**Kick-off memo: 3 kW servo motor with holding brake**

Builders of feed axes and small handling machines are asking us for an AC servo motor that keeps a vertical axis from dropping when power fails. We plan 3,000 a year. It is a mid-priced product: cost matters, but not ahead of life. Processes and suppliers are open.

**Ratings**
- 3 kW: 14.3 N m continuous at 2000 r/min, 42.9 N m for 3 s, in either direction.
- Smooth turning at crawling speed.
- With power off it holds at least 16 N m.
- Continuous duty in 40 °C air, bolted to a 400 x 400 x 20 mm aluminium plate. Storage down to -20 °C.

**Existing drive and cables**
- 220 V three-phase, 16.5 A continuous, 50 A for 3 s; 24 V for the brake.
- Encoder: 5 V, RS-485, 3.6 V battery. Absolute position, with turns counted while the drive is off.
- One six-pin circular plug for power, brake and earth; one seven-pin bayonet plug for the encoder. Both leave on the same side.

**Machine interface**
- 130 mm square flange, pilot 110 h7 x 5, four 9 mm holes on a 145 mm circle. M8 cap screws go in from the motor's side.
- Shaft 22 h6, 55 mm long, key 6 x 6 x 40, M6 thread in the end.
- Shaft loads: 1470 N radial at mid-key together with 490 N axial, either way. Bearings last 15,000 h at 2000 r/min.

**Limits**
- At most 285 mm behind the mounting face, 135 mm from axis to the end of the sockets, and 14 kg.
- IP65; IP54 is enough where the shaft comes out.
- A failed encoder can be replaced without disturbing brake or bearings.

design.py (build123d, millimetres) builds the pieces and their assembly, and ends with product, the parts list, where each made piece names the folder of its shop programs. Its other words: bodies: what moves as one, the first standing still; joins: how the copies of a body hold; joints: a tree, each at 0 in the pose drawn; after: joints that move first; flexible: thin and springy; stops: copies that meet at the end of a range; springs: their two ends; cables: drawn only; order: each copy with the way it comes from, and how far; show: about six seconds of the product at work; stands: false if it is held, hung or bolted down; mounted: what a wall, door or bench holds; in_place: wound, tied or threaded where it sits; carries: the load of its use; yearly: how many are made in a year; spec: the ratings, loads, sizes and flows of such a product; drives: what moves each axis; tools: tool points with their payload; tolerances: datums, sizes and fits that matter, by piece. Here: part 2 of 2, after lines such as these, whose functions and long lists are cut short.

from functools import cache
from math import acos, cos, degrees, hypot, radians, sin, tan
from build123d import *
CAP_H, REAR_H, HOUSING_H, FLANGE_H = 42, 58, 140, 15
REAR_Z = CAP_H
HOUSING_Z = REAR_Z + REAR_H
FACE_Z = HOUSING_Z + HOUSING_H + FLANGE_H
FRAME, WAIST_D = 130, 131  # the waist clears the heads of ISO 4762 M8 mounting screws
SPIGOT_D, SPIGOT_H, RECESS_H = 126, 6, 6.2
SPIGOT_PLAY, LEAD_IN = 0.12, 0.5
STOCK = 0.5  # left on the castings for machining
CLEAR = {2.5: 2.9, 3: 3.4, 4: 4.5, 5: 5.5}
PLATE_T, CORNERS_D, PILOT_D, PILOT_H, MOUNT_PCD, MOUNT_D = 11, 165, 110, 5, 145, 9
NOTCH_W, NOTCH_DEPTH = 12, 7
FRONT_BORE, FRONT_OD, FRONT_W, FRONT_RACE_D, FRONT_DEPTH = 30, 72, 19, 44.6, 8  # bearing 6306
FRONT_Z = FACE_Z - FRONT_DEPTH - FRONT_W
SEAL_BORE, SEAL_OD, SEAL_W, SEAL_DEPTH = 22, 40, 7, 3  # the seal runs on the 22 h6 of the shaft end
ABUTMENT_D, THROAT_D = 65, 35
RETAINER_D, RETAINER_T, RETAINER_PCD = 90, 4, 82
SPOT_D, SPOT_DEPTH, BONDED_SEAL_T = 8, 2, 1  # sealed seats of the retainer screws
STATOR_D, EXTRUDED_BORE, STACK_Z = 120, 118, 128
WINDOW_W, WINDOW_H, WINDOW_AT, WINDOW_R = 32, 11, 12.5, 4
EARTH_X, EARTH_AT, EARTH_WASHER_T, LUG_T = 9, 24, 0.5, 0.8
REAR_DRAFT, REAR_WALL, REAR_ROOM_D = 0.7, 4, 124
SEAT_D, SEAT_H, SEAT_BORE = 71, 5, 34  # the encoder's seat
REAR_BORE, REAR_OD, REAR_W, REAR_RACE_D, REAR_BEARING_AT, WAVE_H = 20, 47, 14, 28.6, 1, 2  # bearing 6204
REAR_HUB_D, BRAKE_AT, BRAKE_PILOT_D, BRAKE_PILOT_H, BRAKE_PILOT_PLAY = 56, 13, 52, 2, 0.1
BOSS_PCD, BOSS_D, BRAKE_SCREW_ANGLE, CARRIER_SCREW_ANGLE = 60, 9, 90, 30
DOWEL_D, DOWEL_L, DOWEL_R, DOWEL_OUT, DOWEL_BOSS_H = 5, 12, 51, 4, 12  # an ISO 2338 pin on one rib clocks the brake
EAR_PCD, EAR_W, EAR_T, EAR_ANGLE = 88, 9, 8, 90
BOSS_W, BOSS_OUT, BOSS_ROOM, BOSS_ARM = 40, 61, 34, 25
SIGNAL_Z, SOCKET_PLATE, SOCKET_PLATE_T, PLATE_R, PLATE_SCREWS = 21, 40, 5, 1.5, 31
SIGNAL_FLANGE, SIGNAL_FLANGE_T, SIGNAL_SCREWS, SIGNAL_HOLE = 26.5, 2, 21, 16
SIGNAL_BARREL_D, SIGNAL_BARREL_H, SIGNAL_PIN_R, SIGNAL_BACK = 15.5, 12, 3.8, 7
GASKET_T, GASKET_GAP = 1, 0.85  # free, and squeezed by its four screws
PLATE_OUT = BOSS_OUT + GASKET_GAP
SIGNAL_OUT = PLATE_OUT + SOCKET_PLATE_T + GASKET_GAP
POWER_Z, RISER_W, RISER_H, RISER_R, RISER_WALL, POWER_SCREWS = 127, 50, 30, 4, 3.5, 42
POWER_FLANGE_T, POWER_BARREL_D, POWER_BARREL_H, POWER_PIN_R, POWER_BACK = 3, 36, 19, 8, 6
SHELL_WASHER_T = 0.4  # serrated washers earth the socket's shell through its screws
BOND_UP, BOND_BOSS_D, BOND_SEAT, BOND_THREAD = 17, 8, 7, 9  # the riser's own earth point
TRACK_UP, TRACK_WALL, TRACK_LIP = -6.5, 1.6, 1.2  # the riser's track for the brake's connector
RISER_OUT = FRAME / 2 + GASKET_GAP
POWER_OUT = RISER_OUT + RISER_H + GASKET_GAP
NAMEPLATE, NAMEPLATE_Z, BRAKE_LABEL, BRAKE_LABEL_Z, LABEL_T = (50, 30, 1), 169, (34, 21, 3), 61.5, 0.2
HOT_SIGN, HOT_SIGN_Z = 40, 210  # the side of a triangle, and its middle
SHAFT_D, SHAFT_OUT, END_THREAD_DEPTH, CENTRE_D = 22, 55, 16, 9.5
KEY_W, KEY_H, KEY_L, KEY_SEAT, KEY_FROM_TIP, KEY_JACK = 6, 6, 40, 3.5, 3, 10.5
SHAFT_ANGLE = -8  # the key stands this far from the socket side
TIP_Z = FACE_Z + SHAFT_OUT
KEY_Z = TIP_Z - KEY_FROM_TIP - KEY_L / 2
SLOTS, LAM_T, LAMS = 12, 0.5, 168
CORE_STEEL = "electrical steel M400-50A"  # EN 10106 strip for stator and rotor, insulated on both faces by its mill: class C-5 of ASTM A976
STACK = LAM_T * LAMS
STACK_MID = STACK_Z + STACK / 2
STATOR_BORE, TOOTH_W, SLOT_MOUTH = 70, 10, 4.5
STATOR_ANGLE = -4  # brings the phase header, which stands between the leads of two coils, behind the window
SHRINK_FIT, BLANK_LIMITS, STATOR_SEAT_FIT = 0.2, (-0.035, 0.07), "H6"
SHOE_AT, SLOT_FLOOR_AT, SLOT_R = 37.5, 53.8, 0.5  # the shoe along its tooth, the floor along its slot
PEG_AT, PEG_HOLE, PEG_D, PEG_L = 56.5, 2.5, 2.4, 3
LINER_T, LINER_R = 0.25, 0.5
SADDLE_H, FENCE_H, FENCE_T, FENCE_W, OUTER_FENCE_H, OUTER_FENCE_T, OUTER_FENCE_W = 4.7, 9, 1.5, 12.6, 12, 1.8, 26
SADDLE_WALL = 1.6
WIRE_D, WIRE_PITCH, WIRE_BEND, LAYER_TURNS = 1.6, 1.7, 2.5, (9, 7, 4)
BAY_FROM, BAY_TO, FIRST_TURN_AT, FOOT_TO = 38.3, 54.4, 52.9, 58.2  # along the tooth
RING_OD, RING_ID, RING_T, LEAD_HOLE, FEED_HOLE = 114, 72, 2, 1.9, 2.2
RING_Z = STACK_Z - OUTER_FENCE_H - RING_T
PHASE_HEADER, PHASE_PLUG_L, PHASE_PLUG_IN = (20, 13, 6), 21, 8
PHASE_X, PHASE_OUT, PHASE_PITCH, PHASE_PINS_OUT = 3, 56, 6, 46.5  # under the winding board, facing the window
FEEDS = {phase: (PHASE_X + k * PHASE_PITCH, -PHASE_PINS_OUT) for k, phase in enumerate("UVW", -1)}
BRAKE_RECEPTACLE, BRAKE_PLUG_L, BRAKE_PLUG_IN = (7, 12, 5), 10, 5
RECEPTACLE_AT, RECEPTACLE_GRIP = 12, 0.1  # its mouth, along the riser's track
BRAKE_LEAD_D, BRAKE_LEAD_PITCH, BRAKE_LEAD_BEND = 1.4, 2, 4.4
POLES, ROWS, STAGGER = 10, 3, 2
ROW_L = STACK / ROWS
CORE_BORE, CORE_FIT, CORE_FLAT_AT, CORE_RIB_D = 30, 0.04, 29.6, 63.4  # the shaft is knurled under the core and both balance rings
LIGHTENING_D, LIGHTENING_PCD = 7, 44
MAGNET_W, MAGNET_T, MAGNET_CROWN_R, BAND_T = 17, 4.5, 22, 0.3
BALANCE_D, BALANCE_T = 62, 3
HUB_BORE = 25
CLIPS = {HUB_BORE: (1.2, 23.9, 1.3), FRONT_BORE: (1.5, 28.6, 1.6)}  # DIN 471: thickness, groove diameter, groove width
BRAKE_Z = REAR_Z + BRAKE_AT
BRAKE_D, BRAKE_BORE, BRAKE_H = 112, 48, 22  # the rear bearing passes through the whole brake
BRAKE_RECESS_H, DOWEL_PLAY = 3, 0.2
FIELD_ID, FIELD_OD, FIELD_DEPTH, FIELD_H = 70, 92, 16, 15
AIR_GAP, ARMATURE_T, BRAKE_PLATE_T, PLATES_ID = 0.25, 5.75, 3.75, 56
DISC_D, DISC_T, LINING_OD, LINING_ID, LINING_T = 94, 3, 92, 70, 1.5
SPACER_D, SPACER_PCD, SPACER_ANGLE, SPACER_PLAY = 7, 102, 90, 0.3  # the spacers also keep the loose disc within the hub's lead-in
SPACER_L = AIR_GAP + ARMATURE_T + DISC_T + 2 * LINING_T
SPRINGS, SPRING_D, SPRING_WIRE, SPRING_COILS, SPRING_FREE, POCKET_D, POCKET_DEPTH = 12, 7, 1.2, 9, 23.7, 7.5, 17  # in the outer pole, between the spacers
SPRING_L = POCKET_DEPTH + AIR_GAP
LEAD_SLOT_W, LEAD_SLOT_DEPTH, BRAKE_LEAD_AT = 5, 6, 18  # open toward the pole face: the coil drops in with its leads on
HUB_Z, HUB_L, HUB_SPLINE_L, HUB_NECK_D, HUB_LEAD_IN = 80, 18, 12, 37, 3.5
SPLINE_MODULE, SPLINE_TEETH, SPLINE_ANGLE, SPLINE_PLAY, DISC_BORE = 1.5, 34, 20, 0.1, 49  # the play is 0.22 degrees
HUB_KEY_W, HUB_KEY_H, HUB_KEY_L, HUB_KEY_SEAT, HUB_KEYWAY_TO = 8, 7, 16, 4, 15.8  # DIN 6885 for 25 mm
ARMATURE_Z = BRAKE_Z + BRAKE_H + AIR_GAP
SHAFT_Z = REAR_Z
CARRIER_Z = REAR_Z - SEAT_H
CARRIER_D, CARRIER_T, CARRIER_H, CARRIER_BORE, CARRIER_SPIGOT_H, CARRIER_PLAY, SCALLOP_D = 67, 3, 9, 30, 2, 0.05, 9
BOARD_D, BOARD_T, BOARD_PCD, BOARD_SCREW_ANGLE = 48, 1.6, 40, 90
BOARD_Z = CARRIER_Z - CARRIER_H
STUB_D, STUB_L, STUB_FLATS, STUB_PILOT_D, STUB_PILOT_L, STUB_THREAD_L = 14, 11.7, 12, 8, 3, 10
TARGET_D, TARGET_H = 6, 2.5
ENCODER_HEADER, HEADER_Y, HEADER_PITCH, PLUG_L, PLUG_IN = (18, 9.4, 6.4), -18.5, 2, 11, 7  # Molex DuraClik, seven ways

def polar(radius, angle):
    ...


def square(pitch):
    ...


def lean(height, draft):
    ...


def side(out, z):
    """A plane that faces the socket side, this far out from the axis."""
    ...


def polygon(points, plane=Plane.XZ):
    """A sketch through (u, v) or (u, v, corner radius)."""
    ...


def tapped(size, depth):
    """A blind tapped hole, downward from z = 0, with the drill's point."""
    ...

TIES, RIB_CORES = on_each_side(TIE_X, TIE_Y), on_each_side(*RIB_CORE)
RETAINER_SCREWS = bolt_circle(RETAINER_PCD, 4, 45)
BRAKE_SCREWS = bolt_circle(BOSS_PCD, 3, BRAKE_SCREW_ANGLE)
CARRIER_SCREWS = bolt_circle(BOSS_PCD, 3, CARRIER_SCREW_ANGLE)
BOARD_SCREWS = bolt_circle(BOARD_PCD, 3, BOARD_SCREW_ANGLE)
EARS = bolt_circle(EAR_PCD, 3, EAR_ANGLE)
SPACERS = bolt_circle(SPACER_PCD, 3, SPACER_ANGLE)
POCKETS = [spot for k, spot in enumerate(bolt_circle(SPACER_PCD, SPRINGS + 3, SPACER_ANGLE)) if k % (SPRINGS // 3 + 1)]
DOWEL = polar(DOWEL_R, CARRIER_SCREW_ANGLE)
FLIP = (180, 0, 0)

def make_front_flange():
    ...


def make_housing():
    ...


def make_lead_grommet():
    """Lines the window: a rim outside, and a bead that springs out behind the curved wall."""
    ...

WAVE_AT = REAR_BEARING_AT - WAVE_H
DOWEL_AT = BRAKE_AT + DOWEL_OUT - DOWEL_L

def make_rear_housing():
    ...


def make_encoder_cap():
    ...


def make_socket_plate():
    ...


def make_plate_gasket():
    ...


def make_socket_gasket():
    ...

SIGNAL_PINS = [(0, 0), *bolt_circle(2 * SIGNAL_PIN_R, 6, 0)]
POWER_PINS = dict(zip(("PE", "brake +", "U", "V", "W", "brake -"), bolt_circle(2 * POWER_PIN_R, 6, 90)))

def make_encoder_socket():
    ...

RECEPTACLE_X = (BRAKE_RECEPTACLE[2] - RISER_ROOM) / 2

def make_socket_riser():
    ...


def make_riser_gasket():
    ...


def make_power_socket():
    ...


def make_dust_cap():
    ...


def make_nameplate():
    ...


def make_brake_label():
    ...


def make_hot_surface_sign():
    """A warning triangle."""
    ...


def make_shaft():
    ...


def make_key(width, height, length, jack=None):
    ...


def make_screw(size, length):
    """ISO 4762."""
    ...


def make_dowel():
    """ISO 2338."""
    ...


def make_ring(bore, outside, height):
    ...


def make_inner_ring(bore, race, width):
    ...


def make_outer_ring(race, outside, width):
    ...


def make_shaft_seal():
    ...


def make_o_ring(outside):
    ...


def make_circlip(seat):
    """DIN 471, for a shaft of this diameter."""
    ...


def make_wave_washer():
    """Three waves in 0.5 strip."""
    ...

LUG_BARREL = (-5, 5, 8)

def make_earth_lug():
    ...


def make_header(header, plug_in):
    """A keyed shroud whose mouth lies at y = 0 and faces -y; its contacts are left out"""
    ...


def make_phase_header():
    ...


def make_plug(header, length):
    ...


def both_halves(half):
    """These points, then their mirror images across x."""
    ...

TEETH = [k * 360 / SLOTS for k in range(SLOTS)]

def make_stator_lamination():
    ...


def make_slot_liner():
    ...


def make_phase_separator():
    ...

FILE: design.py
def saddle_pocket():
    with BuildPart() as pocket:
        with BuildSketch():
            with Locations(((BAY_FROM + BAY_TO) / 2, 0)):
                RectangleRounded(BAY_TO - BAY_FROM, TOOTH_W - 2 * SADDLE_WALL, 1)
        extrude(amount=SADDLE_H - SADDLE_WALL, taper=2)
        fillet(pocket.edges().group_by(Axis.Z)[-1], 0.6)
    return pocket.part


def make_tooth_insulator():
    with BuildPart() as insulator:
        # saddle under the coil's end, between the ends of two liners
        extrude(polygon([(-TOOTH_W / 2, 0), (TOOTH_W / 2, 0), (TOOTH_W / 2, SADDLE_H, 2.1), (-TOOTH_W / 2, SADDLE_H, 2.1)], Plane.YZ.offset(BAY_FROM - 0.5)), amount=BAY_TO - BAY_FROM + 1, dir=(1, 0, 0))
        # the fence at the bore has two wings that follow the shoe, behind the liners' lips
        wing = FENCE_W / 2 - TOOTH_W / 2
        half = [(BAY_FROM, TOOTH_W / 2), (SHOE_AT, TOOTH_W / 2), (SHOE_AT - wing, FENCE_W / 2), (SHOE_AT - wing - 1, FENCE_W / 2 - 1), (BAY_FROM - FENCE_T, TOOTH_W / 2 - wing)]
        extrude(polygon(both_halves(half), Plane.XY), amount=FENCE_H, taper=1)
        # the fence at the yoke
        with BuildSketch():
            with Locations((BAY_TO + OUTER_FENCE_T / 2, 0)):
                RectangleRounded(OUTER_FENCE_T, OUTER_FENCE_W, 0.5)
        extrude(amount=OUTER_FENCE_H, taper=1)
        add(saddle_pocket(), mode=Mode.SUBTRACT)
        # foot and peg
        with BuildSketch():
            with Locations((FOOT_TO, 0)):
                RectangleRounded(FOOT_TO - BAY_TO - 0.7, TOOTH_W - 2, 0.5, align=(Align.MAX, Align.CENTER))
        extrude(amount=OUTER_FENCE_T, taper=1)
        with Locations((PEG_AT, 0, -PEG_L / 2)):
            Cylinder(PEG_D / 2, PEG_L)
        chamfer(insulator.edges().sort_by(Axis.Z)[0], 0.3)
    return insulator.part


def coil_corners():
    """The corners of the wire's way round its tooth, from the start lead to the end lead; z = 0 is the stack's middle.
    The first layer runs from the bore to the yoke, the second back in its grooves, the third to the yoke again; the last run fills the second's free groove."""
    first, second, third = ([k // 2 for k in range(2 * turns)] for turns in LAYER_TURNS)
    runs = [*((place, 0) for place in first[::-1]), *((place, 1) for place in [*second[1:], LAYER_TURNS[1]]), *((place, 2) for place in third[:0:-1]), (0, 1)]
    lead = STACK_MID - RING_Z + 1.5
    ends = [lead, *(STACK / 2 + SADDLE_H + WIRE_D / 2 + max(a, b) * WIRE_PITCH for (_, a), (_, b) in zip(runs, runs[1:])), lead]
    inward, outward = polar(WIRE_PITCH, 60)
    return [Vector(FIRST_TURN_AT - place * WIRE_PITCH - layer * inward, (-1) ** k * ((TOOTH_W + WIRE_D) / 2 + LINER_T + layer * outward), (-1) ** k * z)
            for k, (place, layer) in enumerate(runs) for z in (-ends[k], ends[k + 1])]


def make_stator_coil():
    corners = coil_corners()
    edges, here = [], corners[0]
    for before, corner, after in zip(corners, corners[1:], corners[2:]):
        back, on = (before - corner).normalized() * WIRE_BEND, (after - corner).normalized() * WIRE_BEND
        edges += [Edge.make_line(here, corner + back), Edge.make_tangent_arc(corner + back, -back, corner + on)]
        here = corner + on
    with BuildPart() as coil:
        with BuildSketch(Plane(corners[0])):
            Circle(WIRE_D / 2)
        sweep(path=Wire([*edges, Edge.make_line(here, corners[-1])]), clean=False)
    return coil.part


def coil_end(tooth, end):
    """Where a coil's start (0) or end (-1) passes through the winding board."""
    point = coil_corners()[end].rotate(Axis.Z, STATOR_ANGLE + TEETH[tooth])
    return point.X, point.Y


def make_winding_board():
    with BuildPart() as board:
        with BuildSketch():
            Circle(RING_OD / 2)
            Circle(RING_ID / 2, mode=Mode.SUBTRACT)
            with Locations([coil_end(tooth, end) for tooth in range(SLOTS) for end in (0, -1)]):
                Circle(LEAD_HOLE / 2, mode=Mode.SUBTRACT)
            with Locations(list(FEEDS.values())):
                Circle(FEED_HOLE / 2, mode=Mode.SUBTRACT)
        extrude(amount=RING_T)
    return board.part


# ---- Rotor
def make_rotor_lamination():
    with BuildPart() as lamination:
        with BuildSketch():
            Circle(CORE_RIB_D / 2)
            with PolarLocations(CORE_FLAT_AT, POLES):
                Rectangle(MAGNET_T, MAGNET_W + 0.2, align=(Align.MIN, Align.CENTER), mode=Mode.SUBTRACT)
            Circle(CORE_BORE / 2, mode=Mode.SUBTRACT)
            with PolarLocations(LIGHTENING_PCD / 2, POLES):
                Circle(LIGHTENING_D / 2, mode=Mode.SUBTRACT)
        extrude(amount=LAM_T)
    return lamination.part


def make_rotor_magnet():
    """A loaf: flat on its seat, thinned toward both edges."""
    with BuildPart() as magnet:
        with BuildSketch():
            Rectangle(2 * MAGNET_T, MAGNET_W, align=(Align.MIN, Align.CENTER))
            with Locations((MAGNET_T - MAGNET_CROWN_R, 0)):
                Circle(MAGNET_CROWN_R, mode=Mode.INTERSECT)
        extrude(amount=ROW_L / 2 - 0.2, both=True)
    return magnet.part


def make_rotor_band():
    """Tape pulled tight from crown to crown."""
    with BuildPart() as band:
        for over, mode in ((BAND_T, Mode.ADD), (0, Mode.SUBTRACT)):
            with BuildSketch():
                RegularPolygon(CORE_FLAT_AT + MAGNET_T - MAGNET_CROWN_R, POLES)
                offset(amount=MAGNET_CROWN_R + over)
            extrude(amount=ROW_L / 2 - 0.5, both=True, mode=mode)
    return band.part


def make_balance_ring():
    with BuildPart() as ring:
        with BuildSketch():
            Circle(BALANCE_D / 2)
            Circle(CORE_BORE / 2, mode=Mode.SUBTRACT)
        extrude(amount=BALANCE_T)
        chamfer(ring.edges().group_by(Axis.Z)[-1], LEAD_IN)
    return ring.part


def make_bearing_retainer():
    with BuildPart() as retainer:
        with BuildSketch():
            Circle(RETAINER_D / 2)
            Circle(ABUTMENT_D / 2, mode=Mode.SUBTRACT)
        extrude(amount=RETAINER_T)
        with Locations(RETAINER_SCREWS):
            Hole(4 / 2)
    return retainer.part


# ---- Brake
BRAKE_THREAD = 11
BRAKE_RIM = [(BRAKE_D / 2 - LEAD_IN, 0), (BRAKE_D / 2, LEAD_IN), (BRAKE_D / 2, BRAKE_H - LEAD_IN), (BRAKE_D / 2 - LEAD_IN, BRAKE_H)]
BRAKE_RECESS = [(BRAKE_PILOT_D / 2 + LEAD_IN, 0), (BRAKE_PILOT_D / 2, LEAD_IN), (BRAKE_PILOT_D / 2, BRAKE_RECESS_H), (BRAKE_BORE / 2, BRAKE_RECESS_H), (BRAKE_BORE / 2, BRAKE_H)]
BRAKE_MOUTH = [(BRAKE_BORE / 2 + 2 * LEAD_IN, BRAKE_H), (BRAKE_BORE / 2, BRAKE_H - 2 * LEAD_IN)]


def make_brake_body():
    with BuildPart() as body:
        revolve(polygon(BRAKE_RIM + BRAKE_MOUTH + BRAKE_RECESS[-2::-1]), Axis.Z)
        # the coil's groove between the two poles, and the spring pockets
        with BuildSketch(Plane.XY.offset(BRAKE_H)):
            Circle(FIELD_OD / 2)
            Circle(FIELD_ID / 2, mode=Mode.SUBTRACT)
        extrude(amount=-FIELD_DEPTH, mode=Mode.SUBTRACT)
        with Locations([(x, y, BRAKE_H) for x, y in POCKETS]):
            Hole(POCKET_D / 2, POCKET_DEPTH)
        with Locations([Location((x, y, BRAKE_H)) for x, y in SPACERS] + [Location((x, y, 0), FLIP) for x, y in BRAKE_SCREWS]):
            add(tapped(4, BRAKE_THREAD), mode=Mode.SUBTRACT)
        # the dowel's hole, and the leads' slot through the outer pole
        with Locations(Location((*DOWEL, 0), FLIP)):
            CounterSinkHole((DOWEL_D + DOWEL_PLAY) / 2, (DOWEL_D + DOWEL_PLAY) / 2 + LEAD_IN, DOWEL_OUT + 1, counter_sink_angle=90)
        with Locations((0, -(FIELD_ID + FIELD_OD) / 4, BRAKE_H)):
            Box(LEAD_SLOT_W, BRAKE_D / 4, LEAD_SLOT_DEPTH, align=(Align.CENTER, Align.MAX, Align.MAX), mode=Mode.SUBTRACT)
    return body.part


def make_brake_armature():
    slot = SPACER_D + SPACER_PLAY
    with BuildPart() as armature:
        with BuildSketch():
            Circle(BRAKE_D / 2)
            Circle(PLATES_ID / 2, mode=Mode.SUBTRACT)
            with PolarLocations((SPACER_PCD + slot) / 2, 3, SPACER_ANGLE):
                SlotCenterToCenter(slot, slot, mode=Mode.SUBTRACT)
        extrude(amount=ARMATURE_T)
    return armature.part


def make_brake_plate():
    with BuildPart() as plate:
        with BuildSketch():
            Circle(BRAKE_D / 2)
            Circle(PLATES_ID / 2, mode=Mode.SUBTRACT)
        extrude(amount=BRAKE_PLATE_T)
        with Locations(SPACERS):
            Hole(CLEAR[4] / 2)
    return plate.part


SPLINE_D = SPLINE_MODULE * SPLINE_TEETH
SPLINE_TIP_D, SPLINE_ROOT_D = SPLINE_D + 2 * SPLINE_MODULE, SPLINE_D - 2.5 * SPLINE_MODULE


def spline_section(root_d, tip_d, play):
    """Involute teeth between two diameters, one of them on x, thinned by play."""
    base_d = SPLINE_D * cos(radians(SPLINE_ANGLE))

    def involute(d):
        pressure = acos(min(base_d / d, 1))
        return degrees(tan(pressure) - pressure)

    flank = [(d / 2, 90 / SPLINE_TEETH - degrees(play / SPLINE_D) + involute(SPLINE_D) - involute(d)) for d in (root_d, SPLINE_D, tip_d)]
    with BuildSketch() as section:
        with BuildLine():
            for k in range(SPLINE_TEETH):
                middle, following = k * 360 / SPLINE_TEETH, (k + 1) * 360 / SPLINE_TEETH
                rising, falling = ([polar(r, middle + way * half) for r, half in flank] for way in (-1, 1))
                ThreePointArc(*rising)
                Line(rising[-1], falling[-1])
                ThreePointArc(*falling[::-1])
                Line(falling[0], polar(root_d / 2, following - flank[0][1]))
        make_face()
    return section.sketch


DISC_SPLINE = (DISC_BORE, SPLINE_D + 2.5 * SPLINE_MODULE, 0)


def make_friction_disc():
    """The steel carrier of the two linings."""
    with BuildPart() as disc:
        with BuildSketch():
            Circle(DISC_D / 2)
            add(spline_section(*DISC_SPLINE), mode=Mode.SUBTRACT)
        extrude(amount=DISC_T)
    return disc.part


SPACER_BORE = 4.2


def make_brake_spacer():
    return make_ring(SPACER_BORE, SPACER_D, SPACER_L)


def make_brake_spring():
    return make_ring(SPRING_D - 2 * SPRING_WIRE, SPRING_D, SPRING_L)


HUB_NECK = [(HUB_NECK_D / 2 - LEAD_IN, HUB_L), (HUB_NECK_D / 2, HUB_L - LEAD_IN), (HUB_NECK_D / 2, HUB_SPLINE_L)]
HUB_RIM = [(SPLINE_TIP_D / 2 - HUB_LEAD_IN, 0), (SPLINE_TIP_D / 2, HUB_LEAD_IN), (SPLINE_TIP_D / 2, HUB_SPLINE_L)]


def make_brake_hub():
    """The keyway lies along x. The teeth start on a cone, which draws the disc to the middle."""
    r, tip = HUB_BORE / 2, SPLINE_TIP_D / 2
    with BuildPart() as hub:
        extrude(spline_section(SPLINE_ROOT_D, SPLINE_TIP_D, SPLINE_PLAY), amount=HUB_SPLINE_L)
        revolve(polygon([HUB_RIM[0], (tip + 1, 0), (tip + 1, HUB_LEAD_IN + 1)]), Axis.Z, mode=Mode.SUBTRACT)
        revolve(polygon([(0, HUB_L), *HUB_NECK, (0, HUB_SPLINE_L)]), Axis.Z)
        revolve(polygon([(0, 0), (r, 0), (r, HUB_L - LEAD_IN), (r + LEAD_IN, HUB_L), (0, HUB_L)]), Axis.Z, mode=Mode.SUBTRACT)
        Box(HUB_KEYWAY_TO, HUB_KEY_W, HUB_L, align=(Align.MIN, Align.CENTER, Align.MIN), mode=Mode.SUBTRACT)
    return hub.part


# ---- Encoder
STUB_END = STUB_PILOT_L + STUB_THREAD_L
STUB_PROFILE = [(STUB_D / 2, -STUB_L), (STUB_D / 2, 0), (STUB_PILOT_D / 2 - 0.01, 0), (STUB_PILOT_D / 2 - 0.01, STUB_PILOT_L - 0.3), (STUB_PILOT_D / 2 - 0.3, STUB_PILOT_L), (3, STUB_PILOT_L), (3, STUB_END - 0.7), (2.3, STUB_END)]
STUB_RELIEF_D, STUB_RELIEF_W, STUB_FLAT_L, TARGET_POCKET_D = 4.6, 2, 5, 6.1


def make_encoder_stub():
    with BuildPart() as stub:
        revolve(polygon([(0, -STUB_L), *STUB_PROFILE, (0, STUB_END)]), Axis.Z)
        with BuildSketch(Plane.XY.offset(STUB_PILOT_L)):
            Circle(STUB_PILOT_D / 2)
            Circle(STUB_RELIEF_D / 2, mode=Mode.SUBTRACT)
        extrude(amount=STUB_RELIEF_W, mode=Mode.SUBTRACT)
        # spanner flats and the magnet's pocket
        with BuildSketch(Plane.XY.offset(-STUB_L)):
            with PolarLocations(STUB_FLATS / 2, 2):
                Rectangle(STUB_D, STUB_D, align=(Align.MIN, Align.CENTER))
        extrude(amount=STUB_FLAT_L, mode=Mode.SUBTRACT)
        with Locations((0, 0, -STUB_L)):
            Hole(TARGET_POCKET_D / 2, TARGET_H)
    return stub.part


def make_encoder_magnet():
    with BuildPart() as magnet:
        Cylinder(TARGET_D / 2, TARGET_H, align=(Align.CENTER, Align.CENTER, Align.MIN))
        chamfer(magnet.edges().filter_by(GeomType.CIRCLE), 0.2)
    return magnet.part


CARRIER_SPIGOT = [((SEAT_BORE - CARRIER_PLAY) / 2 - 0.3, CARRIER_SPIGOT_H), ((SEAT_BORE - CARRIER_PLAY) / 2, CARRIER_SPIGOT_H - 0.3), ((SEAT_BORE - CARRIER_PLAY) / 2, 0), (CARRIER_D / 2, 0)]
CARRIER_NECK = [(BOARD_D / 2 - 0.3, -CARRIER_H), (BOARD_D / 2, 0.3 - CARRIER_H), (BOARD_D / 2, -CARRIER_T), (CARRIER_D / 2, -CARRIER_T)]


def make_encoder_carrier():
    with BuildPart() as carrier:
        revolve(polygon([(CARRIER_BORE / 2, CARRIER_SPIGOT_H), *CARRIER_SPIGOT, *CARRIER_NECK[::-1], (CARRIER_BORE / 2, -CARRIER_H)]), Axis.Z)
        # scallops clear the heads of the brake's screws
        with BuildSketch():
            with PolarLocations((BOSS_PCD + SCALLOP_D) / 2, 3, BRAKE_SCREW_ANGLE):
                SlotCenterToCenter(SCALLOP_D, SCALLOP_D)
        extrude(amount=-CARRIER_T, mode=Mode.SUBTRACT)
        for spots, d in ((CARRIER_SCREWS, CLEAR[4]), (BOARD_SCREWS, 3)):
            with Locations(spots):
                Hole(d / 2)
    return carrier.part


def make_encoder_board():
    with BuildPart() as board:
        with BuildSketch():
            Circle(BOARD_D / 2)
            with Locations(BOARD_SCREWS):
                Circle(3.2 / 2, mode=Mode.SUBTRACT)
        extrude(amount=BOARD_T)
    return board.part


# ---- Places
TURNED = Rot(0, 0, SHAFT_ANGLE)
ROW_ANGLES = [(row - (ROWS - 1) / 2) * STAGGER for row in range(ROWS)]
ROW_PLACES = [TURNED * Location((0, 0, STACK_Z + (row + 0.5) * ROW_L), angle) for row, angle in enumerate(ROW_ANGLES)]
TOOTH_ANGLES = [STATOR_ANGLE + a for a in TEETH]
HEADER_Z = BOARD_Z - BOARD_T - ENCODER_HEADER[2] / 2
PHASE_Z = RING_Z - PHASE_HEADER[2] / 2
DISC_Z = ARMATURE_Z + ARMATURE_T + LINING_T
PLATE_Z = BRAKE_Z + BRAKE_H + SPACER_L
EARTH = side(FRAME / 2, HOUSING_Z + EARTH_AT).location * Pos(EARTH_X, 0)
LUG = EARTH * Pos(0, 0, EARTH_WASHER_T)
BOND = side(RISER_OUT + BOND_SEAT - EARTH_WASHER_T, POWER_Z + BOND_UP).location
BOND_LUG = BOND * Location((0, 0, -LUG_T), 135)
RECEPTACLE = Location((RECEPTACLE_X, -RISER_OUT - RECEPTACLE_AT, POWER_Z + TRACK_UP), 180) * Rot(0, 90, 0)
SQUEEZE = (GASKET_T - GASKET_GAP) / 2


def on_side(out, z):
    return side(out, z).location


if __name__ == "__main__":
    stator_lamination, rotor_lamination, magnet, band = make_stator_lamination(), make_rotor_lamination(), make_rotor_magnet(), make_rotor_band()
    liner, separator, insulator, coil = make_slot_liner(), make_phase_separator(), make_tooth_insulator(), make_stator_coil()
    balance_ring, body_ring, riser_gasket = make_balance_ring(), make_o_ring(SPIGOT_D), make_riser_gasket()
    spacer, spring, lining = make_brake_spacer(), make_brake_spring(), make_ring(LINING_ID, LINING_OD, LINING_T)
    washer, bonded_seal, shell_washer = make_ring(5.3, 10, 1), make_ring(4.5, 7, BONDED_SEAL_T), make_ring(3.2, 6, SHELL_WASHER_T)
    earth_washer, earth_lug = make_ring(4.3, 8, EARTH_WASHER_T), make_earth_lug()
    assembly = Compound(children=[
        Location((0, 0, HOUSING_Z)) * make_housing(),  # Housing-1
        Location((0, 0, FACE_Z)) * make_front_flange(),  # Front flange-1
        Location((0, 0, REAR_Z)) * make_rear_housing(),  # Rear housing-1
        Location() * make_encoder_cap(),  # Encoder cap-1
        *[Location((0, 0, z)) * body_ring for z in (HOUSING_Z + HOUSING_H + SPIGOT_H / 2, HOUSING_Z - SPIGOT_H / 2)],  # Housing O-ring
        Location((0, 0, REAR_Z - SEAT_H / 2)) * make_o_ring(SEAT_D),  # Cap O-ring-1
        *[Location((x, y, FACE_Z - NOTCH_DEPTH)) * washer for x, y in TIES],  # Flange washer
        *[Location((x, y, FACE_Z - NOTCH_DEPTH + 1)) * make_screw(5, 20) for x, y in TIES],  # Flange screw
        *[Location((x, y, REAR_Z), FLIP) * make_screw(5, 70) for x, y in TIES],  # Rear screw
        *[Location((x, y, CAP_H - EAR_T), FLIP) * make_screw(3, 14) for x, y in EARS],  # Cap screw

        *[Location((0, 0, STACK_Z + k * LAM_T), STATOR_ANGLE) * stator_lamination for k in range(LAMS)],  # Stator lamination
        *[Location((0, 0, STACK_Z), a + 180 / SLOTS) * liner for a in TOOTH_ANGLES],  # Slot liner
        *[Location((0, 0, STACK_Z + STACK), a) * insulator for a in TOOTH_ANGLES],  # Tooth insulator
        *[Location((0, 0, STACK_Z), a) * Rot(*FLIP) * insulator for a in TOOTH_ANGLES],  # Tooth insulator
        *[Location((0, 0, STACK_MID), a) * coil for a in TOOTH_ANGLES],  # Stator coil
        *[Location((0, 0, STACK_Z), a + 180 / SLOTS) * separator for a in TOOTH_ANGLES],  # Phase separator
        Location((0, 0, RING_Z)) * make_winding_board(),  # Winding board-1
        Location((PHASE_X, -PHASE_OUT, PHASE_Z)) * make_phase_header(),  # Phase header-1
        Location((PHASE_X, PHASE_PLUG_IN - PHASE_OUT, PHASE_Z)) * make_plug(PHASE_HEADER, PHASE_PLUG_L),  # Phase plug-1

        TURNED * Location((0, 0, SHAFT_Z)) * make_shaft(),  # Shaft-1
        TURNED * on_side(SHAFT_D / 2 - KEY_SEAT, KEY_Z) * make_key(KEY_W, KEY_H, KEY_L, KEY_JACK),  # Output key-1
        *[TURNED * Location((0, 0, STACK_Z + k * LAM_T), ROW_ANGLES[k * ROWS // LAMS]) * rotor_lamination for k in range(LAMS)],  # Rotor lamination
        *[row * Rot(0, 0, k * 360 / POLES) * Pos(CORE_FLAT_AT, 0) * magnet for row in ROW_PLACES for k in range(POLES)],  # Rotor magnet
        *[row * band for row in ROW_PLACES],  # Rotor band
        *[Location((0, 0, z)) * balance_ring for z in (STACK_Z + STACK, STACK_Z - BALANCE_T)],  # Balance ring
        Location((0, 0, FRONT_Z)) * make_inner_ring(FRONT_BORE, FRONT_RACE_D, FRONT_W),  # Front bearing inner ring-1
        Location((0, 0, FRONT_Z)) * make_outer_ring(FRONT_RACE_D, FRONT_OD, FRONT_W),  # Front bearing outer ring-1
        Location((0, 0, REAR_Z + REAR_BEARING_AT)) * make_inner_ring(REAR_BORE, REAR_RACE_D, REAR_W),  # Rear bearing inner ring-1
        Location((0, 0, REAR_Z + REAR_BEARING_AT)) * make_outer_ring(REAR_RACE_D, REAR_OD, REAR_W),  # Rear bearing outer ring-1
        TURNED * Location((0, 0, FRONT_Z + FRONT_W)) * make_circlip(FRONT_BORE),  # Bearing circlip-1
        TURNED * Location((0, 0, HUB_Z - CLIPS[HUB_BORE][0])) * make_circlip(HUB_BORE),  # Circlip-1
        Location((0, 0, FRONT_Z - RETAINER_T)) * make_bearing_retainer(),  # Bearing retainer-1
        *[Location((x, y, FACE_Z - SPOT_DEPTH)) * bonded_seal for x, y in RETAINER_SCREWS],  # Sealing washer
        *[Location((x, y, FACE_Z - SPOT_DEPTH + BONDED_SEAL_T)) * make_screw(4, 30) for x, y in RETAINER_SCREWS],  # Retainer screw
        Location((0, 0, FACE_Z - SEAL_DEPTH)) * make_shaft_seal(),  # Shaft seal-1
        Location((0, 0, REAR_Z + WAVE_AT)) * make_wave_washer(),  # Wave washer-1

        Location((*DOWEL, REAR_Z + DOWEL_AT)) * make_dowel(),  # Brake dowel-1
        Location((0, 0, BRAKE_Z)) * make_brake_body(),  # Brake body-1
        Location((0, 0, BRAKE_Z + BRAKE_H - FIELD_DEPTH)) * make_ring(FIELD_ID + 0.4, FIELD_OD - 0.4, FIELD_H),  # Brake coil-1
        *[Location((x, y, ARMATURE_Z - SPRING_L)) * spring for x, y in POCKETS],  # Brake spring
        *[Location((x, y, BRAKE_Z + BRAKE_H)) * spacer for x, y in SPACERS],  # Brake spacer
        Location((0, 0, ARMATURE_Z)) * make_brake_armature(),  # Brake armature-1
        TURNED * Location((0, 0, DISC_Z), -90) * make_friction_disc(),  # Friction disc-1
        *[Location((0, 0, z)) * lining for z in (DISC_Z - LINING_T, DISC_Z + DISC_T)],  # Friction lining
        Location((0, 0, PLATE_Z)) * make_brake_plate(),  # Brake plate-1
        *[Location((x, y, PLATE_Z + BRAKE_PLATE_T)) * make_screw(4, 25) for x, y in SPACERS],  # Brake plate screw
        *[Location((x, y, CARRIER_Z), FLIP) * make_screw(4, 25) for x, y in BRAKE_SCREWS],  # Brake screw
        TURNED * Location((0, 0, HUB_Z), -90) * make_brake_hub(),  # Brake hub-1
        TURNED * on_side(HUB_BORE / 2 - HUB_KEY_SEAT, HUB_Z + HUB_L / 2) * make_key(HUB_KEY_W, HUB_KEY_H, HUB_KEY_L),  # Hub key-1

        TURNED * Location((0, 0, SHAFT_Z)) * make_encoder_stub(),  # Encoder stub-1
        Location((0, 0, SHAFT_Z - STUB_L)) * make_encoder_magnet(),  # Encoder magnet-1
        Location((0, 0, CARRIER_Z)) * make_encoder_carrier(),  # Encoder carrier-1
        *[Location((x, y, CARRIER_Z - CARRIER_T), FLIP) * make_screw(4, 10) for x, y in CARRIER_SCREWS],  # Carrier screw
        Location((0, 0, BOARD_Z), (0, 180, 0)) * make_encoder_board(),  # Encoder board-1
        *[Location((x, y, BOARD_Z - BOARD_T), FLIP) * make_screw(3, 8) for x, y in BOARD_SCREWS],  # Board screw
        Location((0, HEADER_Y, HEADER_Z)) * make_header(ENCODER_HEADER, PLUG_IN),  # Encoder header-1
        Location((0, HEADER_Y + PLUG_IN, HEADER_Z)) * make_plug(ENCODER_HEADER, PLUG_L),  # Encoder plug-1
        on_side(BOSS_OUT - SQUEEZE, SIGNAL_Z) * make_plate_gasket(),  # Plate gasket-1
        on_side(PLATE_OUT, SIGNAL_Z) * make_socket_plate(),  # Socket plate-1
        *[on_side(PLATE_OUT + SOCKET_PLATE_T, SIGNAL_Z) * Pos(x, y) * make_screw(3, 12) for x, y in square(PLATE_SCREWS)],  # Plate screw
        on_side(PLATE_OUT + SOCKET_PLATE_T - SQUEEZE, SIGNAL_Z) * make_socket_gasket(),  # Socket gasket-1
        on_side(SIGNAL_OUT, SIGNAL_Z) * make_encoder_socket(),  # Encoder socket-1
        *[on_side(SIGNAL_OUT + SIGNAL_FLANGE_T, SIGNAL_Z) * Pos(x, y) * make_screw(3, 8) for x, y in square(SIGNAL_SCREWS)],  # Encoder socket screw

        on_side(FRAME / 2, HOUSING_Z + WINDOW_AT) * make_lead_grommet(),  # Lead grommet-1
        *[place * earth_washer for place in (EARTH, BOND)],  # Earth washer
        *[place * earth_lug for place in (LUG, BOND_LUG)],  # Earth lug
        *[place * make_screw(4, 8) for place in (LUG * Pos(0, 0, LUG_T), BOND_LUG * Rot(*FLIP))],  # Earth screw
        RECEPTACLE * make_header(BRAKE_RECEPTACLE, BRAKE_PLUG_IN),  # Brake receptacle-1
        RECEPTACLE * Pos(0, BRAKE_PLUG_IN) * make_plug(BRAKE_RECEPTACLE, BRAKE_PLUG_L),  # Brake plug-1
        *[on_side(out - SQUEEZE, POWER_Z) * riser_gasket for out in (FRAME / 2, RISER_OUT + RISER_H)],  # Riser gasket
        on_side(RISER_OUT, POWER_Z) * make_socket_riser(),  # Socket riser-1
        on_side(POWER_OUT, POWER_Z) * make_power_socket(),  # Power socket-1
        *[on_side(POWER_OUT + POWER_FLANGE_T, POWER_Z) * Pos(x, y) * shell_washer for x, y in square(POWER_SCREWS)],  # Shell washer
        *[on_side(POWER_OUT + POWER_FLANGE_T + SHELL_WASHER_T, POWER_Z) * Pos(x, y) * make_screw(3, 40) for x, y in square(POWER_SCREWS)],  # Power socket screw
        on_side(POWER_OUT + POWER_FLANGE_T, POWER_Z) * make_dust_cap(),  # Dust cap-1
        on_side(FRAME / 2, NAMEPLATE_Z) * make_nameplate(),  # Nameplate-1
        on_side(FRAME / 2, HOT_SIGN_Z) * make_hot_surface_sign(),  # Hot surface sign-1
        on_side(FRAME / 2 - lean(HOUSING_Z + STOCK - BRAKE_LABEL_Z, REAR_DRAFT), BRAKE_LABEL_Z) * Rot(REAR_DRAFT, 0, 0) * make_brake_label(),  # Brake label-1
    ])


def copies(name, count, first=1):
    return [f"{name}-{k}" for k in range(first, first + count)]


def put(names, way, travel):
    return {"put": [names] if isinstance(names, str) else names, "from": list(way), "travel": travel}


def made(name, material, finish, **more):
    return {name: {"folder": name.lower().replace(" ", "_"), "material": material, "finish": finish, **more}}


def lead(d, colour, *points):
    return {"d": d, "finish": f"{colour} plastic", "through": [["frame", list(at), list(way)] for at, way in points]}


def power_cup(pin):
    x, up = POWER_PINS[pin]
    return (x, POWER_BACK - POWER_OUT, POWER_Z + up), OUT


def phase_lead(phase, colour):
    return lead(3.2, colour, ((FEEDS[phase][0], PHASE_PLUG_IN - PHASE_PLUG_L - PHASE_OUT, PHASE_Z), OUT), power_cup(phase))


def earth_lead(lug):
    return lead(3.2, "#9ac020", ((lug * Pos(LUG_BARREL)).position, OUT), power_cup("PE"))


def brake_lead(colour, way):
    """From the coil through the pole's slot, up beside the brake, out of the window beside the phase plug, and into the track to the brake's plug."""
    bend, x, rise, slot = BRAKE_LEAD_BEND, way * BRAKE_LEAD_PITCH / 2, -BRAKE_D / 2 - 1.8, BRAKE_Z + BRAKE_LEAD_AT
    past, window = RECEPTACLE_X + 2 * bend + BRAKE_LEAD_PITCH / 2 + x, HOUSING_Z + WINDOW_AT - 2
    y, z = BRAKE_PLUG_L - BRAKE_PLUG_IN - RISER_OUT - RECEPTACLE_AT, POWER_Z + TRACK_UP + x
    return lead(BRAKE_LEAD_D, colour, ((x, 0.2 - FIELD_OD / 2, slot), OUT), ((x, rise + bend, slot), OUT), ((x, rise, slot + bend), UP), ((x, rise, PLATE_Z), UP),
                ((past, bend - PHASE_OUT, window - bend), UP), ((past, -PHASE_OUT, window), OUT), ((past, y + 2 * bend, window), OUT),
                ((past, y + bend, window + bend), UP), ((RECEPTACLE_X + bend, y + bend, z), (-1, 0, 0)), ((RECEPTACLE_X, y, z), OUT))


def brake_tail(pin, colour, way):
    """From the back of the brake's receptacle out of the track, and by a loop to the socket."""
    bend, y, z = BRAKE_LEAD_BEND, -RISER_OUT - RECEPTACLE_AT - BRAKE_RECEPTACLE[1], POWER_Z + TRACK_UP + way * BRAKE_LEAD_PITCH / 2
    free, ((cup_x, _, cup_z), _) = Vector(RECEPTACLE_X + 2 * bend, y, z), power_cup(pin)
    across = Vector(cup_x, y, cup_z) - free
    return lead(BRAKE_LEAD_D, colour, ((RECEPTACLE_X, y, z), OUT), ((RECEPTACLE_X + bend, y - bend, z), (1, 0, 0)), (free, IN),
                (free + across / 2 + Vector(IN) * across.length / 2, across.normalized()), power_cup(pin))


def encoder_lead(way, colour, pin):
    """From the plug to the socket, by a loop in the cap that lets the cap be lifted to reach the plug."""
    x, y, bend = (way - 3) * HEADER_PITCH, HEADER_Y + PLUG_IN - PLUG_L, 4.2
    loop = [(y, OUT), (y - bend, DOWN), (y, IN), (y + 25, IN), (y + 25 + bend, DOWN), (y + 25, OUT), (y, OUT)]
    points = [((x, along, HEADER_Z - drop * bend), heading) for (along, heading), drop in zip(loop, (0, 1, 2, 2, 3, 4, 4))]
    return lead(1.1, colour, *points, ((pin[0], SIGNAL_BACK - SIGNAL_OUT, SIGNAL_Z + pin[1]), OUT))


UP, DOWN, OUT, IN = (0, 0, 1), (0, 0, -1), (0, -1, 0), (0, 1, 0)
STATOR_STACK, ROTOR_STACK = copies("Stator lamination", LAMS), copies("Rotor lamination", LAMS)
COILS, MAGNETS, BANDS = copies("Stator coil", SLOTS), copies("Rotor magnet", POLES * ROWS), copies("Rotor band", ROWS)
LINERS, SEPARATORS, LININGS = copies("Slot liner", SLOTS), copies("Phase separator", SLOTS), copies("Friction lining", 2)
BLACK, BRIGHT = "black paint", "zinc steel"
FRONT_BEARING = "ball bearing 6306-2RS, 30 x 72 x 19, C 27 kN"

product = {
    "name": "AC servo motor with brake, 130 mm frame, 3 kW",
    "yearly": 3000,
    "pieces": {
        **made("Housing", "aluminium 6061-T6", BLACK),
        **made("Front flange", "aluminium A380", BLACK),
        **made("Rear housing", "aluminium A380", BLACK),
        **made("Encoder cap", "aluminium A380", BLACK),

        **made("Stator lamination", CORE_STEEL, "steel"),
        **made("Rotor lamination", CORE_STEEL, "steel"),
        **made("Slot liner", "PEN", "white plastic"),
        **made("Phase separator", "PPS-GF40", "#e6e0cc plastic"),
        **made("Tooth insulator", "PPS-GF40", "#e6e0cc plastic"),
        **made("Stator coil", "copper", "copper"),
        **made("Winding board", "FR4", "green plastic"),
        **made("Shaft", "alloy steel 42CrMo4", "steel", threads=[{"male": False, "d": 6, "pitch": 1, "from": [0, 0, STUB_PILOT_L + 1], "to": [0, 0, END_THREAD_DEPTH]}]),
        **made("Balance ring", "aluminium 6061-T6", "aluminium"),
        **made("Bearing retainer", "steel C45", BRIGHT),
        **made("Brake body", "mild steel S235", "blackened steel"),
        **made("Brake armature", "mild steel S235", "steel"),
        **made("Brake plate", "steel C45", "steel"),
        **made("Friction disc", "steel C45", "steel"),
        **made("Brake spacer", "stainless steel 303", "stainless steel"),
        **made("Brake spring", "spring steel", "steel"),
        **made("Brake hub", "steel C45", "blackened steel"),
        **made("Encoder stub", "aluminium 6061-T6", "aluminium", threads=[{"male": True, "d": 6, "pitch": 1, "from": [0, 0, STUB_PILOT_L + STUB_RELIEF_W], "to": [0, 0, STUB_END]}]),
        **made("Encoder carrier", "aluminium 6061-T6", "aluminium"),
        **made("Encoder board", "FR4", "green plastic"),
        **made("Socket plate", "aluminium 5052-H32", BLACK),
        **made("Plate gasket", "rubber FKM", "black rubber"),
        **made("Socket riser", "aluminium 6063-T6", BLACK),
        **made("Riser gasket", "rubber FKM", "black rubber"),
        **made("Lead grommet", "silicone", "black rubber"),
        **made("Dust cap", "TPE", "black plastic"),
        **made("Nameplate", "PET", "#d9dadb plastic"),
        **made("Hot surface sign", "PET", "yellow plastic"),
        **made("Brake label", "PET", "#d9dadb plastic"),
        "Rotor magnet": {"bought": "NdFeB loaf magnet N48SH 27.6 x 17 x 4.5", "material": "NdFeB", "finish": "nickel", "grams": 14},
        "Rotor band": {"bought": "glass-fibre banding tape 27 x 0.3", "material": "glass fibre", "finish": "#c9b77c plastic", "grams": 3},
        # both bearings are sealed and greased for life; balls and seals are left out
        "Front bearing inner ring": {"bought": FRONT_BEARING, "material": "bearing steel 100Cr6", "finish": "steel", "grams": 110},
        "Front bearing outer ring": {"bought": FRONT_BEARING, "material": "bearing steel 100Cr6", "finish": "steel", "grams": 240},
        "Rear bearing inner ring": {"bought": "BEARING 6204"},
        "Rear bearing outer ring": {"bought": "BEARING 6204"},
        "Shaft seal": {"bought": "rotary shaft seal DIN 3760 A 22 x 40 x 7", "material": "rubber FKM", "finish": "black rubber", "grams": 9},
        "Wave washer": {"bought": "wave spring washer 39 x 46 x 0.5, free height 3.5", "material": "spring steel", "finish": "blackened steel", "grams": 2, "flexible": True},
        "Circlip": {"bought": "circlip DIN 471 25 x 1.2", "material": "spring steel", "finish": "blackened steel", "grams": 2, "flexible": True},
        "Bearing circlip": {"bought": "circlip DIN 471 30 x 1.5", "material": "spring steel", "finish": "blackened steel", "grams": 3.3, "flexible": True},
        "Output key": {"bought": "parallel key DIN 6885 6 x 6 x 40 with jacking thread", "material": "steel C45", "finish": "steel", "grams": 11},
        "Hub key": {"bought": "parallel key DIN 6885 A 8 x 7 x 16", "material": "steel C45", "finish": "steel", "grams": 6},
        "Brake coil": {"bought": "potted brake magnet coil 24 V 25 W", "material": "copper", "finish": "copper", "grams": 210},
        "Friction lining": {"bought": "organic friction ring for holding brakes, 92 x 70 x 1.5, static coefficient 0.35 on steel, 250 C", "material": "bakelite", "finish": "#5a4632 plastic", "grams": 8},
        "Brake dowel": {"bought": f"ISO2338 {DOWEL_D}x{DOWEL_L}"},
        "Encoder magnet": {"bought": "MAGNET 6x2.5"},  # magnetised across its diameter
        "Encoder header": {"bought": "Molex DuraClik header 502352-0700, 7 ways, 3 A, 125 C", "material": "PPS-GF40", "finish": "white plastic", "grams": 1},
        "Encoder plug": {"bought": "Molex DuraClik ISL plug 560123-0700, 7 ways, 3 A, 125 C", "material": "PBT-GF30", "finish": "white plastic", "grams": 0.9},
        "Phase header": {"bought": "keyed power header, right angle, 3 ways, 600 V 30 A, 150 C", "material": "PPS-GF40", "finish": "black plastic", "grams": 4},
        "Phase plug": {"bought": "keyed power plug with friction lock, 3 ways, 600 V 30 A, 150 C", "material": "PPS-GF40", "finish": "black plastic", "grams": 5},
        "Brake receptacle": {"bought": "keyed wire receptacle, 2 ways, 250 V 3 A, 125 C", "material": "PBT-GF30", "finish": "white plastic", "grams": 0.6},
        "Brake plug": {"bought": "keyed wire plug with friction lock, 2 ways, 250 V 3 A, 125 C", "material": "PBT-GF30", "finish": "white plastic", "grams": 0.3},
        "Encoder socket": {"bought": "bayonet flange socket, 7 pins, 5 A, IP65, 125 C", "material": "aluminium", "finish": "aluminium", "grams": 12},
        "Socket gasket": {"bought": "flange gasket for a 7-pin bayonet socket", "material": "rubber FKM", "finish": "black rubber", "grams": 0.6},
        "Power socket": {"bought": "circular flange socket, 6 pins, 500 V 50 A, IP65, 125 C", "material": "aluminium", "finish": BLACK, "grams": 65},  # its coupling thread is left plain
        "Earth lug": {"bought": "angled ring terminal M4, 2.5 mm2", "material": "copper", "finish": "tin", "grams": 1.5},
        "Housing O-ring": {"bought": "ORING 123x1.5", "material": "rubber FKM"},
        "Cap O-ring": {"bought": "ORING 68x1.5", "material": "rubber FKM"},
        "Earth washer": {"bought": "serrated lock washer DIN 6798 A 4.3", "material": "spring steel", "finish": BRIGHT, "grams": 0.15},  # its teeth, which bite into the bare seat, are left out
        "Shell washer": {"bought": "serrated lock washer DIN 6798 A 3.2", "material": "spring steel", "finish": BRIGHT, "grams": 0.06},  # its teeth, which bite through the paint, are left out
        "Sealing washer": {"bought": "bonded sealing washer 4.5 x 7 x 1, FKM lip", "material": "steel", "finish": BRIGHT, "grams": 0.15},  # its rubber lip is left out
        "Flange washer": {"bought": "ISO7089 M5"},
        **{f"{name} screw": {"bought": f"ISO4762 {size}", "finish": BRIGHT} for name, size in {
            "Flange": "M5x20", "Rear": "M5x70", "Cap": "M3x14", "Retainer": "M4x30", "Brake plate": "M4x25", "Brake": "M4x25", "Carrier": "M4x10",
            "Board": "M3x8", "Plate": "M3x12", "Encoder socket": "M3x8", "Earth": "M4x8", "Power socket": "M3x40"}.items()},
    },
    "bodies": {
        "frame": ["Housing-1"],
        "rotor": ["Shaft-1", "Output key-1", *ROTOR_STACK, *MAGNETS, *BANDS, *copies("Balance ring", 2), "Bearing circlip-1", "Circlip-1", "Front bearing inner ring-1", "Rear bearing inner ring-1",
                  "Brake hub-1", "Hub key-1", "Friction disc-1", *LININGS, "Encoder stub-1", "Encoder magnet-1"],  # the disc also floats along its hub within the air gap
        "armature": ["Brake armature-1"],
    },
    "joins": [
        # both stacks are glued sheet to sheet over their insulating coat; the stator is shrunk in, and the rotor is pressed onto the knurl
        *[[a, b, "glue"] for stack in (STATOR_STACK, ROTOR_STACK) for a, b in zip(stack, stack[1:])],
        *[[sheet, "Housing-1", "press"] for sheet in STATOR_STACK],
        *[[sheet, "Shaft-1", "press"] for sheet in ROTOR_STACK + copies("Balance ring", 2)],
        # the impregnating varnish bonds liners, separators and insulators
        *[[name, STATOR_STACK[LAMS // 2], "glue"] for name in LINERS],
        *[[name, liner, "glue"] for name, liner in zip(SEPARATORS, LINERS)],
        *[[name, STATOR_STACK[-1 if k < SLOTS else 0], "glue"] for k, name in enumerate(copies("Tooth insulator", 2 * SLOTS))],
        *[[name, "Winding board-1", "glue"] for name in copies("Tooth insulator", SLOTS, SLOTS + 1)],
        *[[name, "Winding board-1", "solder"] for name in COILS],
        *[[name, ROTOR_STACK[(2 * (k // POLES) + 1) * LAMS // (2 * ROWS)], "glue"] for k, name in enumerate(MAGNETS)],
        *[[BANDS[k // POLES], name, "glue"] for k, name in enumerate(MAGNETS)],
        ["Front bearing inner ring-1", "Shaft-1", "press"], ["Rear bearing inner ring-1", "Shaft-1", "press"],
        ["Output key-1", "Shaft-1", "press"], ["Shaft seal-1", "Front flange-1", "press"],
        *[[name, "Friction disc-1", "glue"] for name in LININGS],  # bonded hot, then ground to thickness on the disc
        ["Brake dowel-1", "Rear housing-1", "press"], ["Brake coil-1", "Brake body-1", "glue"], ["Encoder magnet-1", "Encoder stub-1", "glue"],
        # every screw is set with thread locker, which also seals the four through threads of the socket plate; only the stub's is listed
        ["Encoder stub-1", "Shaft-1", "glue"],
        ["Lead grommet-1", "Housing-1", "snap"], ["Brake receptacle-1", "Socket riser-1", "press"],
        ["Encoder header-1", "Encoder board-1", "solder"], ["Phase header-1", "Winding board-1", "solder"],
        # each plug is held by the grip of its contacts and by its lock
        ["Encoder plug-1", "Encoder header-1", "press"], ["Phase plug-1", "Phase header-1", "press"], ["Brake plug-1", "Brake receptacle-1", "press"],
        ["Dust cap-1", "Power socket-1", "press"], ["Nameplate-1", "Housing-1", "glue"], ["Hot surface sign-1", "Housing-1", "glue"], ["Brake label-1", "Rear housing-1", "glue"],
    ],
    "joints": [
        {"name": "shaft", "type": "hinge", "on": "frame", "moves": "rotor", "at": [0, 0, FRONT_Z + FRONT_W / 2], "axis": UP, "after": {"brake": AIR_GAP}},
        {"name": "brake", "type": "slide", "on": "frame", "moves": "armature", "at": [0, 0, ARMATURE_Z], "axis": DOWN, "range": [0, AIR_GAP]},  # the springs apply it, the coil lifts it
    ],
    "stops": [{"joint": "brake", "at": 0, "between": ["Brake armature-1", LININGS[0]]}, {"joint": "brake", "at": AIR_GAP, "between": ["Brake armature-1", "Brake body-1"]}],
    "springs": [{"copy": name, "from": ["frame", [x, y, ARMATURE_Z - SPRING_L]], "to": ["armature", [x, y, ARMATURE_Z]]} for name, (x, y) in zip(copies("Brake spring", SPRINGS), POCKETS)],
    # With warm magnets, 80 turns a phase give 15.5 N m at 16.5 A, and 43 N m at 50 A with the current 12 degrees ahead; at 2000 r/min that takes 165 V.
    # Brake: 12 springs x 75 N = 900 N on two linings of mean radius 41 hold 26 N m at a coefficient of 0.35, and 18 at 0.25; its rating is 16.
    # Hot and at 21.6 V the coil pulls 1380 N across the gap.
    "drives": [
        {"joint": "shaft", "by": ["Stator coil-1", MAGNETS[POLES]], "rated": 14.3, "peak": 42.9, "speed": 12000, "brake": True},
    ],
    "tools": [{"on": "Shaft-1", "at": [0, 0, TIP_Z], "payload_kg": 50}],
    # Supply, all from the servo drive, a unit of its own that holds the fuses, the overload trip and the stop circuit:
    #   U, V, W: 220 V three-phase, 16.5 A rated, 50 A for 3 s; power socket, 2.5 mm2 leads, keyed plug, winding board, twelve coils in star
    #   PE: power socket, one 2.5 mm2 lead to the lug on the housing and one to the lug in the riser; the socket's shell by its serrated washers and screws
    #   brake: 24 V, 1.05 A from the drive's brake relay; power socket, 0.5 mm2 leads, keyed plug, brake coil; a stop drops it and the springs hold the shaft
    #   encoder: 5 V, 0.1 A, 3.6 V battery, RS-485 pair and shield; encoder socket, seven leads, keyed plug, encoder board
    # At rated load in air of 40 C the case reaches about 105 C: all leads are insulated for 180 C, and the encoder's parts and every connector bear 125 C or more.
    "cables": [
        # the socket's leads are soldered on the bench. Those to the plugs and the housing are 60 longer, so that they go on with the riser held aside; that slack lies in the riser and is not drawn
        phase_lead("U", "red"), phase_lead("V", "black"), phase_lead("W", "white"), earth_lead(LUG), earth_lead(BOND_LUG),
        brake_lead("brown", 1), brake_lead("blue", -1), brake_tail("brake +", "brown", 1), brake_tail("brake -", "blue", -1),
        *[encoder_lead(way, colour, pin) for way, (colour, pin) in enumerate(zip(("grey", "brown", "white", "yellow", "black", "blue", "red"), sorted(SIGNAL_PINS)))],
    ],
    "order": [
        {"put": ["Housing-1"]},
        {"group": "stator", "steps": [
            {"put": STATOR_STACK[:1]}, *[put(sheet, UP, 5) for sheet in STATOR_STACK[1:]],
            put(LINERS, UP, STACK + 10),
            put(copies("Tooth insulator", SLOTS), UP, 10), put(copies("Tooth insulator", SLOTS, SLOTS + 1), DOWN, 10),
            {"put": COILS, "in_place": "wound"}, put(SEPARATORS, UP, STACK + 25),
            {"group": "winding board", "steps": [{"put": ["Winding board-1"]}, put("Phase header-1", DOWN, 10)]},
            put("@winding board", DOWN, 10)]},
        # the stator is held by its bore and a slot mouth, header toward the window, where the plug has 2 degrees to spare each way
        put("@stator", UP, 145), put("Lead grommet-1", OUT, 20),
        put("Housing O-ring-1", UP, 10), put("Housing O-ring-2", DOWN, 10),
        {"group": "rotor", "steps": [
            {"put": ["Shaft-1"]}, put("Balance ring-1", DOWN, 185),
            {"group": "rotor core", "steps": [{"put": ROTOR_STACK[:1]}, *[put(sheet, UP, 5) for sheet in ROTOR_STACK[1:]]]},
            put("@rotor core", DOWN, 180), put("Balance ring-2", DOWN, 100),
            *[put(name, (*polar(1, SHAFT_ANGLE + ROW_ANGLES[k // POLES] + k * 360 / POLES), 0), 15) for k, name in enumerate(MAGNETS)],
            {"put": BANDS, "in_place": "wound"},
            put("Hub key-1", (*polar(1, SHAFT_ANGLE - 90), 0), 35), put("Brake hub-1", DOWN, 65), put("Circlip-1", DOWN, 45),
            put(["Rear bearing inner ring-1", "Rear bearing outer ring-1"], DOWN, 25),
            put("Bearing retainer-1", UP, 90), put(["Front bearing inner ring-1", "Front bearing outer ring-1"], UP, 85), put("Bearing circlip-1", UP, 70),
            put("Front flange-1", UP, 85), put(copies("Sealing washer", 4), UP, 65), put(copies("Retainer screw", 4), UP, 95)]},
        put("@rotor", UP, 215),
        put(copies("Flange washer", 4), UP, 20), put(copies("Flange screw", 4), UP, 35),
        # the brake is built, screwed into the rear housing and tested on the bench
        {"group": "rear end", "steps": [
            {"put": ["Rear housing-1"]}, put("Brake dowel-1", UP, 60), put("Wave washer-1", UP, 65),
            {"group": "brake", "steps": [
                {"put": ["Brake body-1"]}, put("Brake coil-1", UP, 25), put(copies("Brake spring", SPRINGS), UP, 25), put(copies("Brake spacer", 3), UP, 20), put("Brake armature-1", UP, 20),
                {"group": "lined disc", "steps": [{"put": ["Friction disc-1"]}, put(LININGS[0], DOWN, 10), put(LININGS[1], UP, 10)]},
                put("@lined disc", UP, 20), put("Brake plate-1", UP, 20), put(copies("Brake plate screw", 3), UP, 35)]},
            put("@brake", UP, 55), put(copies("Brake screw", 3), DOWN, 40), put("Cap O-ring-1", DOWN, 10)]},
        # its plug goes out through the window and is given 24 V, which frees the disc; the bearing enters its seat first, then the hub's cone the disc, as the shaft is turned
        put("@rear end", DOWN, 65), put(copies("Rear screw", 4), DOWN, 80),
        {"group": "stub", "steps": [{"put": ["Encoder stub-1"]}, put("Encoder magnet-1", DOWN, 10)]},
        put("@stub", DOWN, 30),
        put("Encoder carrier-1", DOWN, 20), put(copies("Carrier screw", 3), DOWN, 20),
        {"group": "encoder", "steps": [{"put": ["Encoder board-1"]}, put("Encoder header-1", DOWN, 10)]},
        put("@encoder", DOWN, 15), put(copies("Board screw", 3), DOWN, 20),
        {"group": "cap", "steps": [
            {"put": ["Encoder cap-1"]}, put("Plate gasket-1", OUT, 15), put("Socket plate-1", OUT, 15), put(copies("Plate screw", 4), OUT, 30),
            put("Socket gasket-1", OUT, 10), put("Encoder socket-1", OUT, 15), put(copies("Encoder socket screw", 4), OUT, 25)]},
        put("Encoder plug-1", OUT, 60), put("@cap", DOWN, 45), put(copies("Cap screw", 3), DOWN, 50),
        put("Phase plug-1", OUT, 30), put("Earth washer-1", OUT, 25), put("Earth lug-1", OUT, 25), put("Earth screw-1", OUT, 30), put("Riser gasket-1", OUT, 25),
        {"group": "terminal box", "steps": [
            {"put": ["Socket riser-1"]}, put("Brake receptacle-1", OUT, 25), put("Riser gasket-2", OUT, 10), put("Power socket-1", OUT, 15),
            put("Earth washer-2", IN, 15), put("Earth lug-2", IN, 20), put("Earth screw-2", IN, 25), put("Brake plug-1", IN, 25)]},
        put("@terminal box", OUT, 25), put(copies("Shell washer", 4), OUT, 25), put(copies("Power socket screw", 4), OUT, 65),
        # the seal slides on over a thin sleeve that covers the keyway
        put("Shaft seal-1", UP, 65), put("Output key-1", (*polar(1, SHAFT_ANGLE - 90), 0), 20),
        put(["Nameplate-1", "Hot surface sign-1", "Brake label-1"], OUT, 20), put("Dust cap-1", OUT, 25),
    ],
    "show": [
        {"move": {"brake": AIR_GAP}, "seconds": 0.3},
        {"move": {"shaft": 90}, "seconds": 0.8}, {"move": {"shaft": -90}, "seconds": 1.2}, {"move": {"shaft": 1080}, "seconds": 3.4},
        {"move": {"brake": 0}, "seconds": 0.3},
    ],
    "tolerances": {
        "Stator lamination": {"features": [{"at": [(STATOR_D + SHRINK_FIT) / 2, 0, LAM_T / 2], "size": list(BLANK_LIMITS)}]},
        "Housing": {"features": [{"at": [STATOR_D / 2, 0, STACK_MID - HOUSING_Z], "size": STATOR_SEAT_FIT}]},
    },
    "carries": [{"on": ["Shaft-1"], "newtons": 490}],
    "stands": False,
    "mounted": ["Front flange-1"],
    "spec": {
        "size": [FRAME, None, TIP_Z],
        "grams": 12500,
        "volts": 220, "watts": 3000, "ip": 65,
        "mates": [["Front flange-1", f"PCD {MOUNT_PCD}"]],
        # 1470 N at the key and 490 N along the shaft put an equivalent 2000 N on the 6306: (27000 / 2000)^3 million turns, 20,500 h at 2000 r/min
        "loads": [{"on": "Shaft-1", "newtons": 1470, "way": [1, 0, 0], "at": [0, 0, KEY_Z]}, {"joint": "shaft", "newton_metres": 42.9}],
    },
}
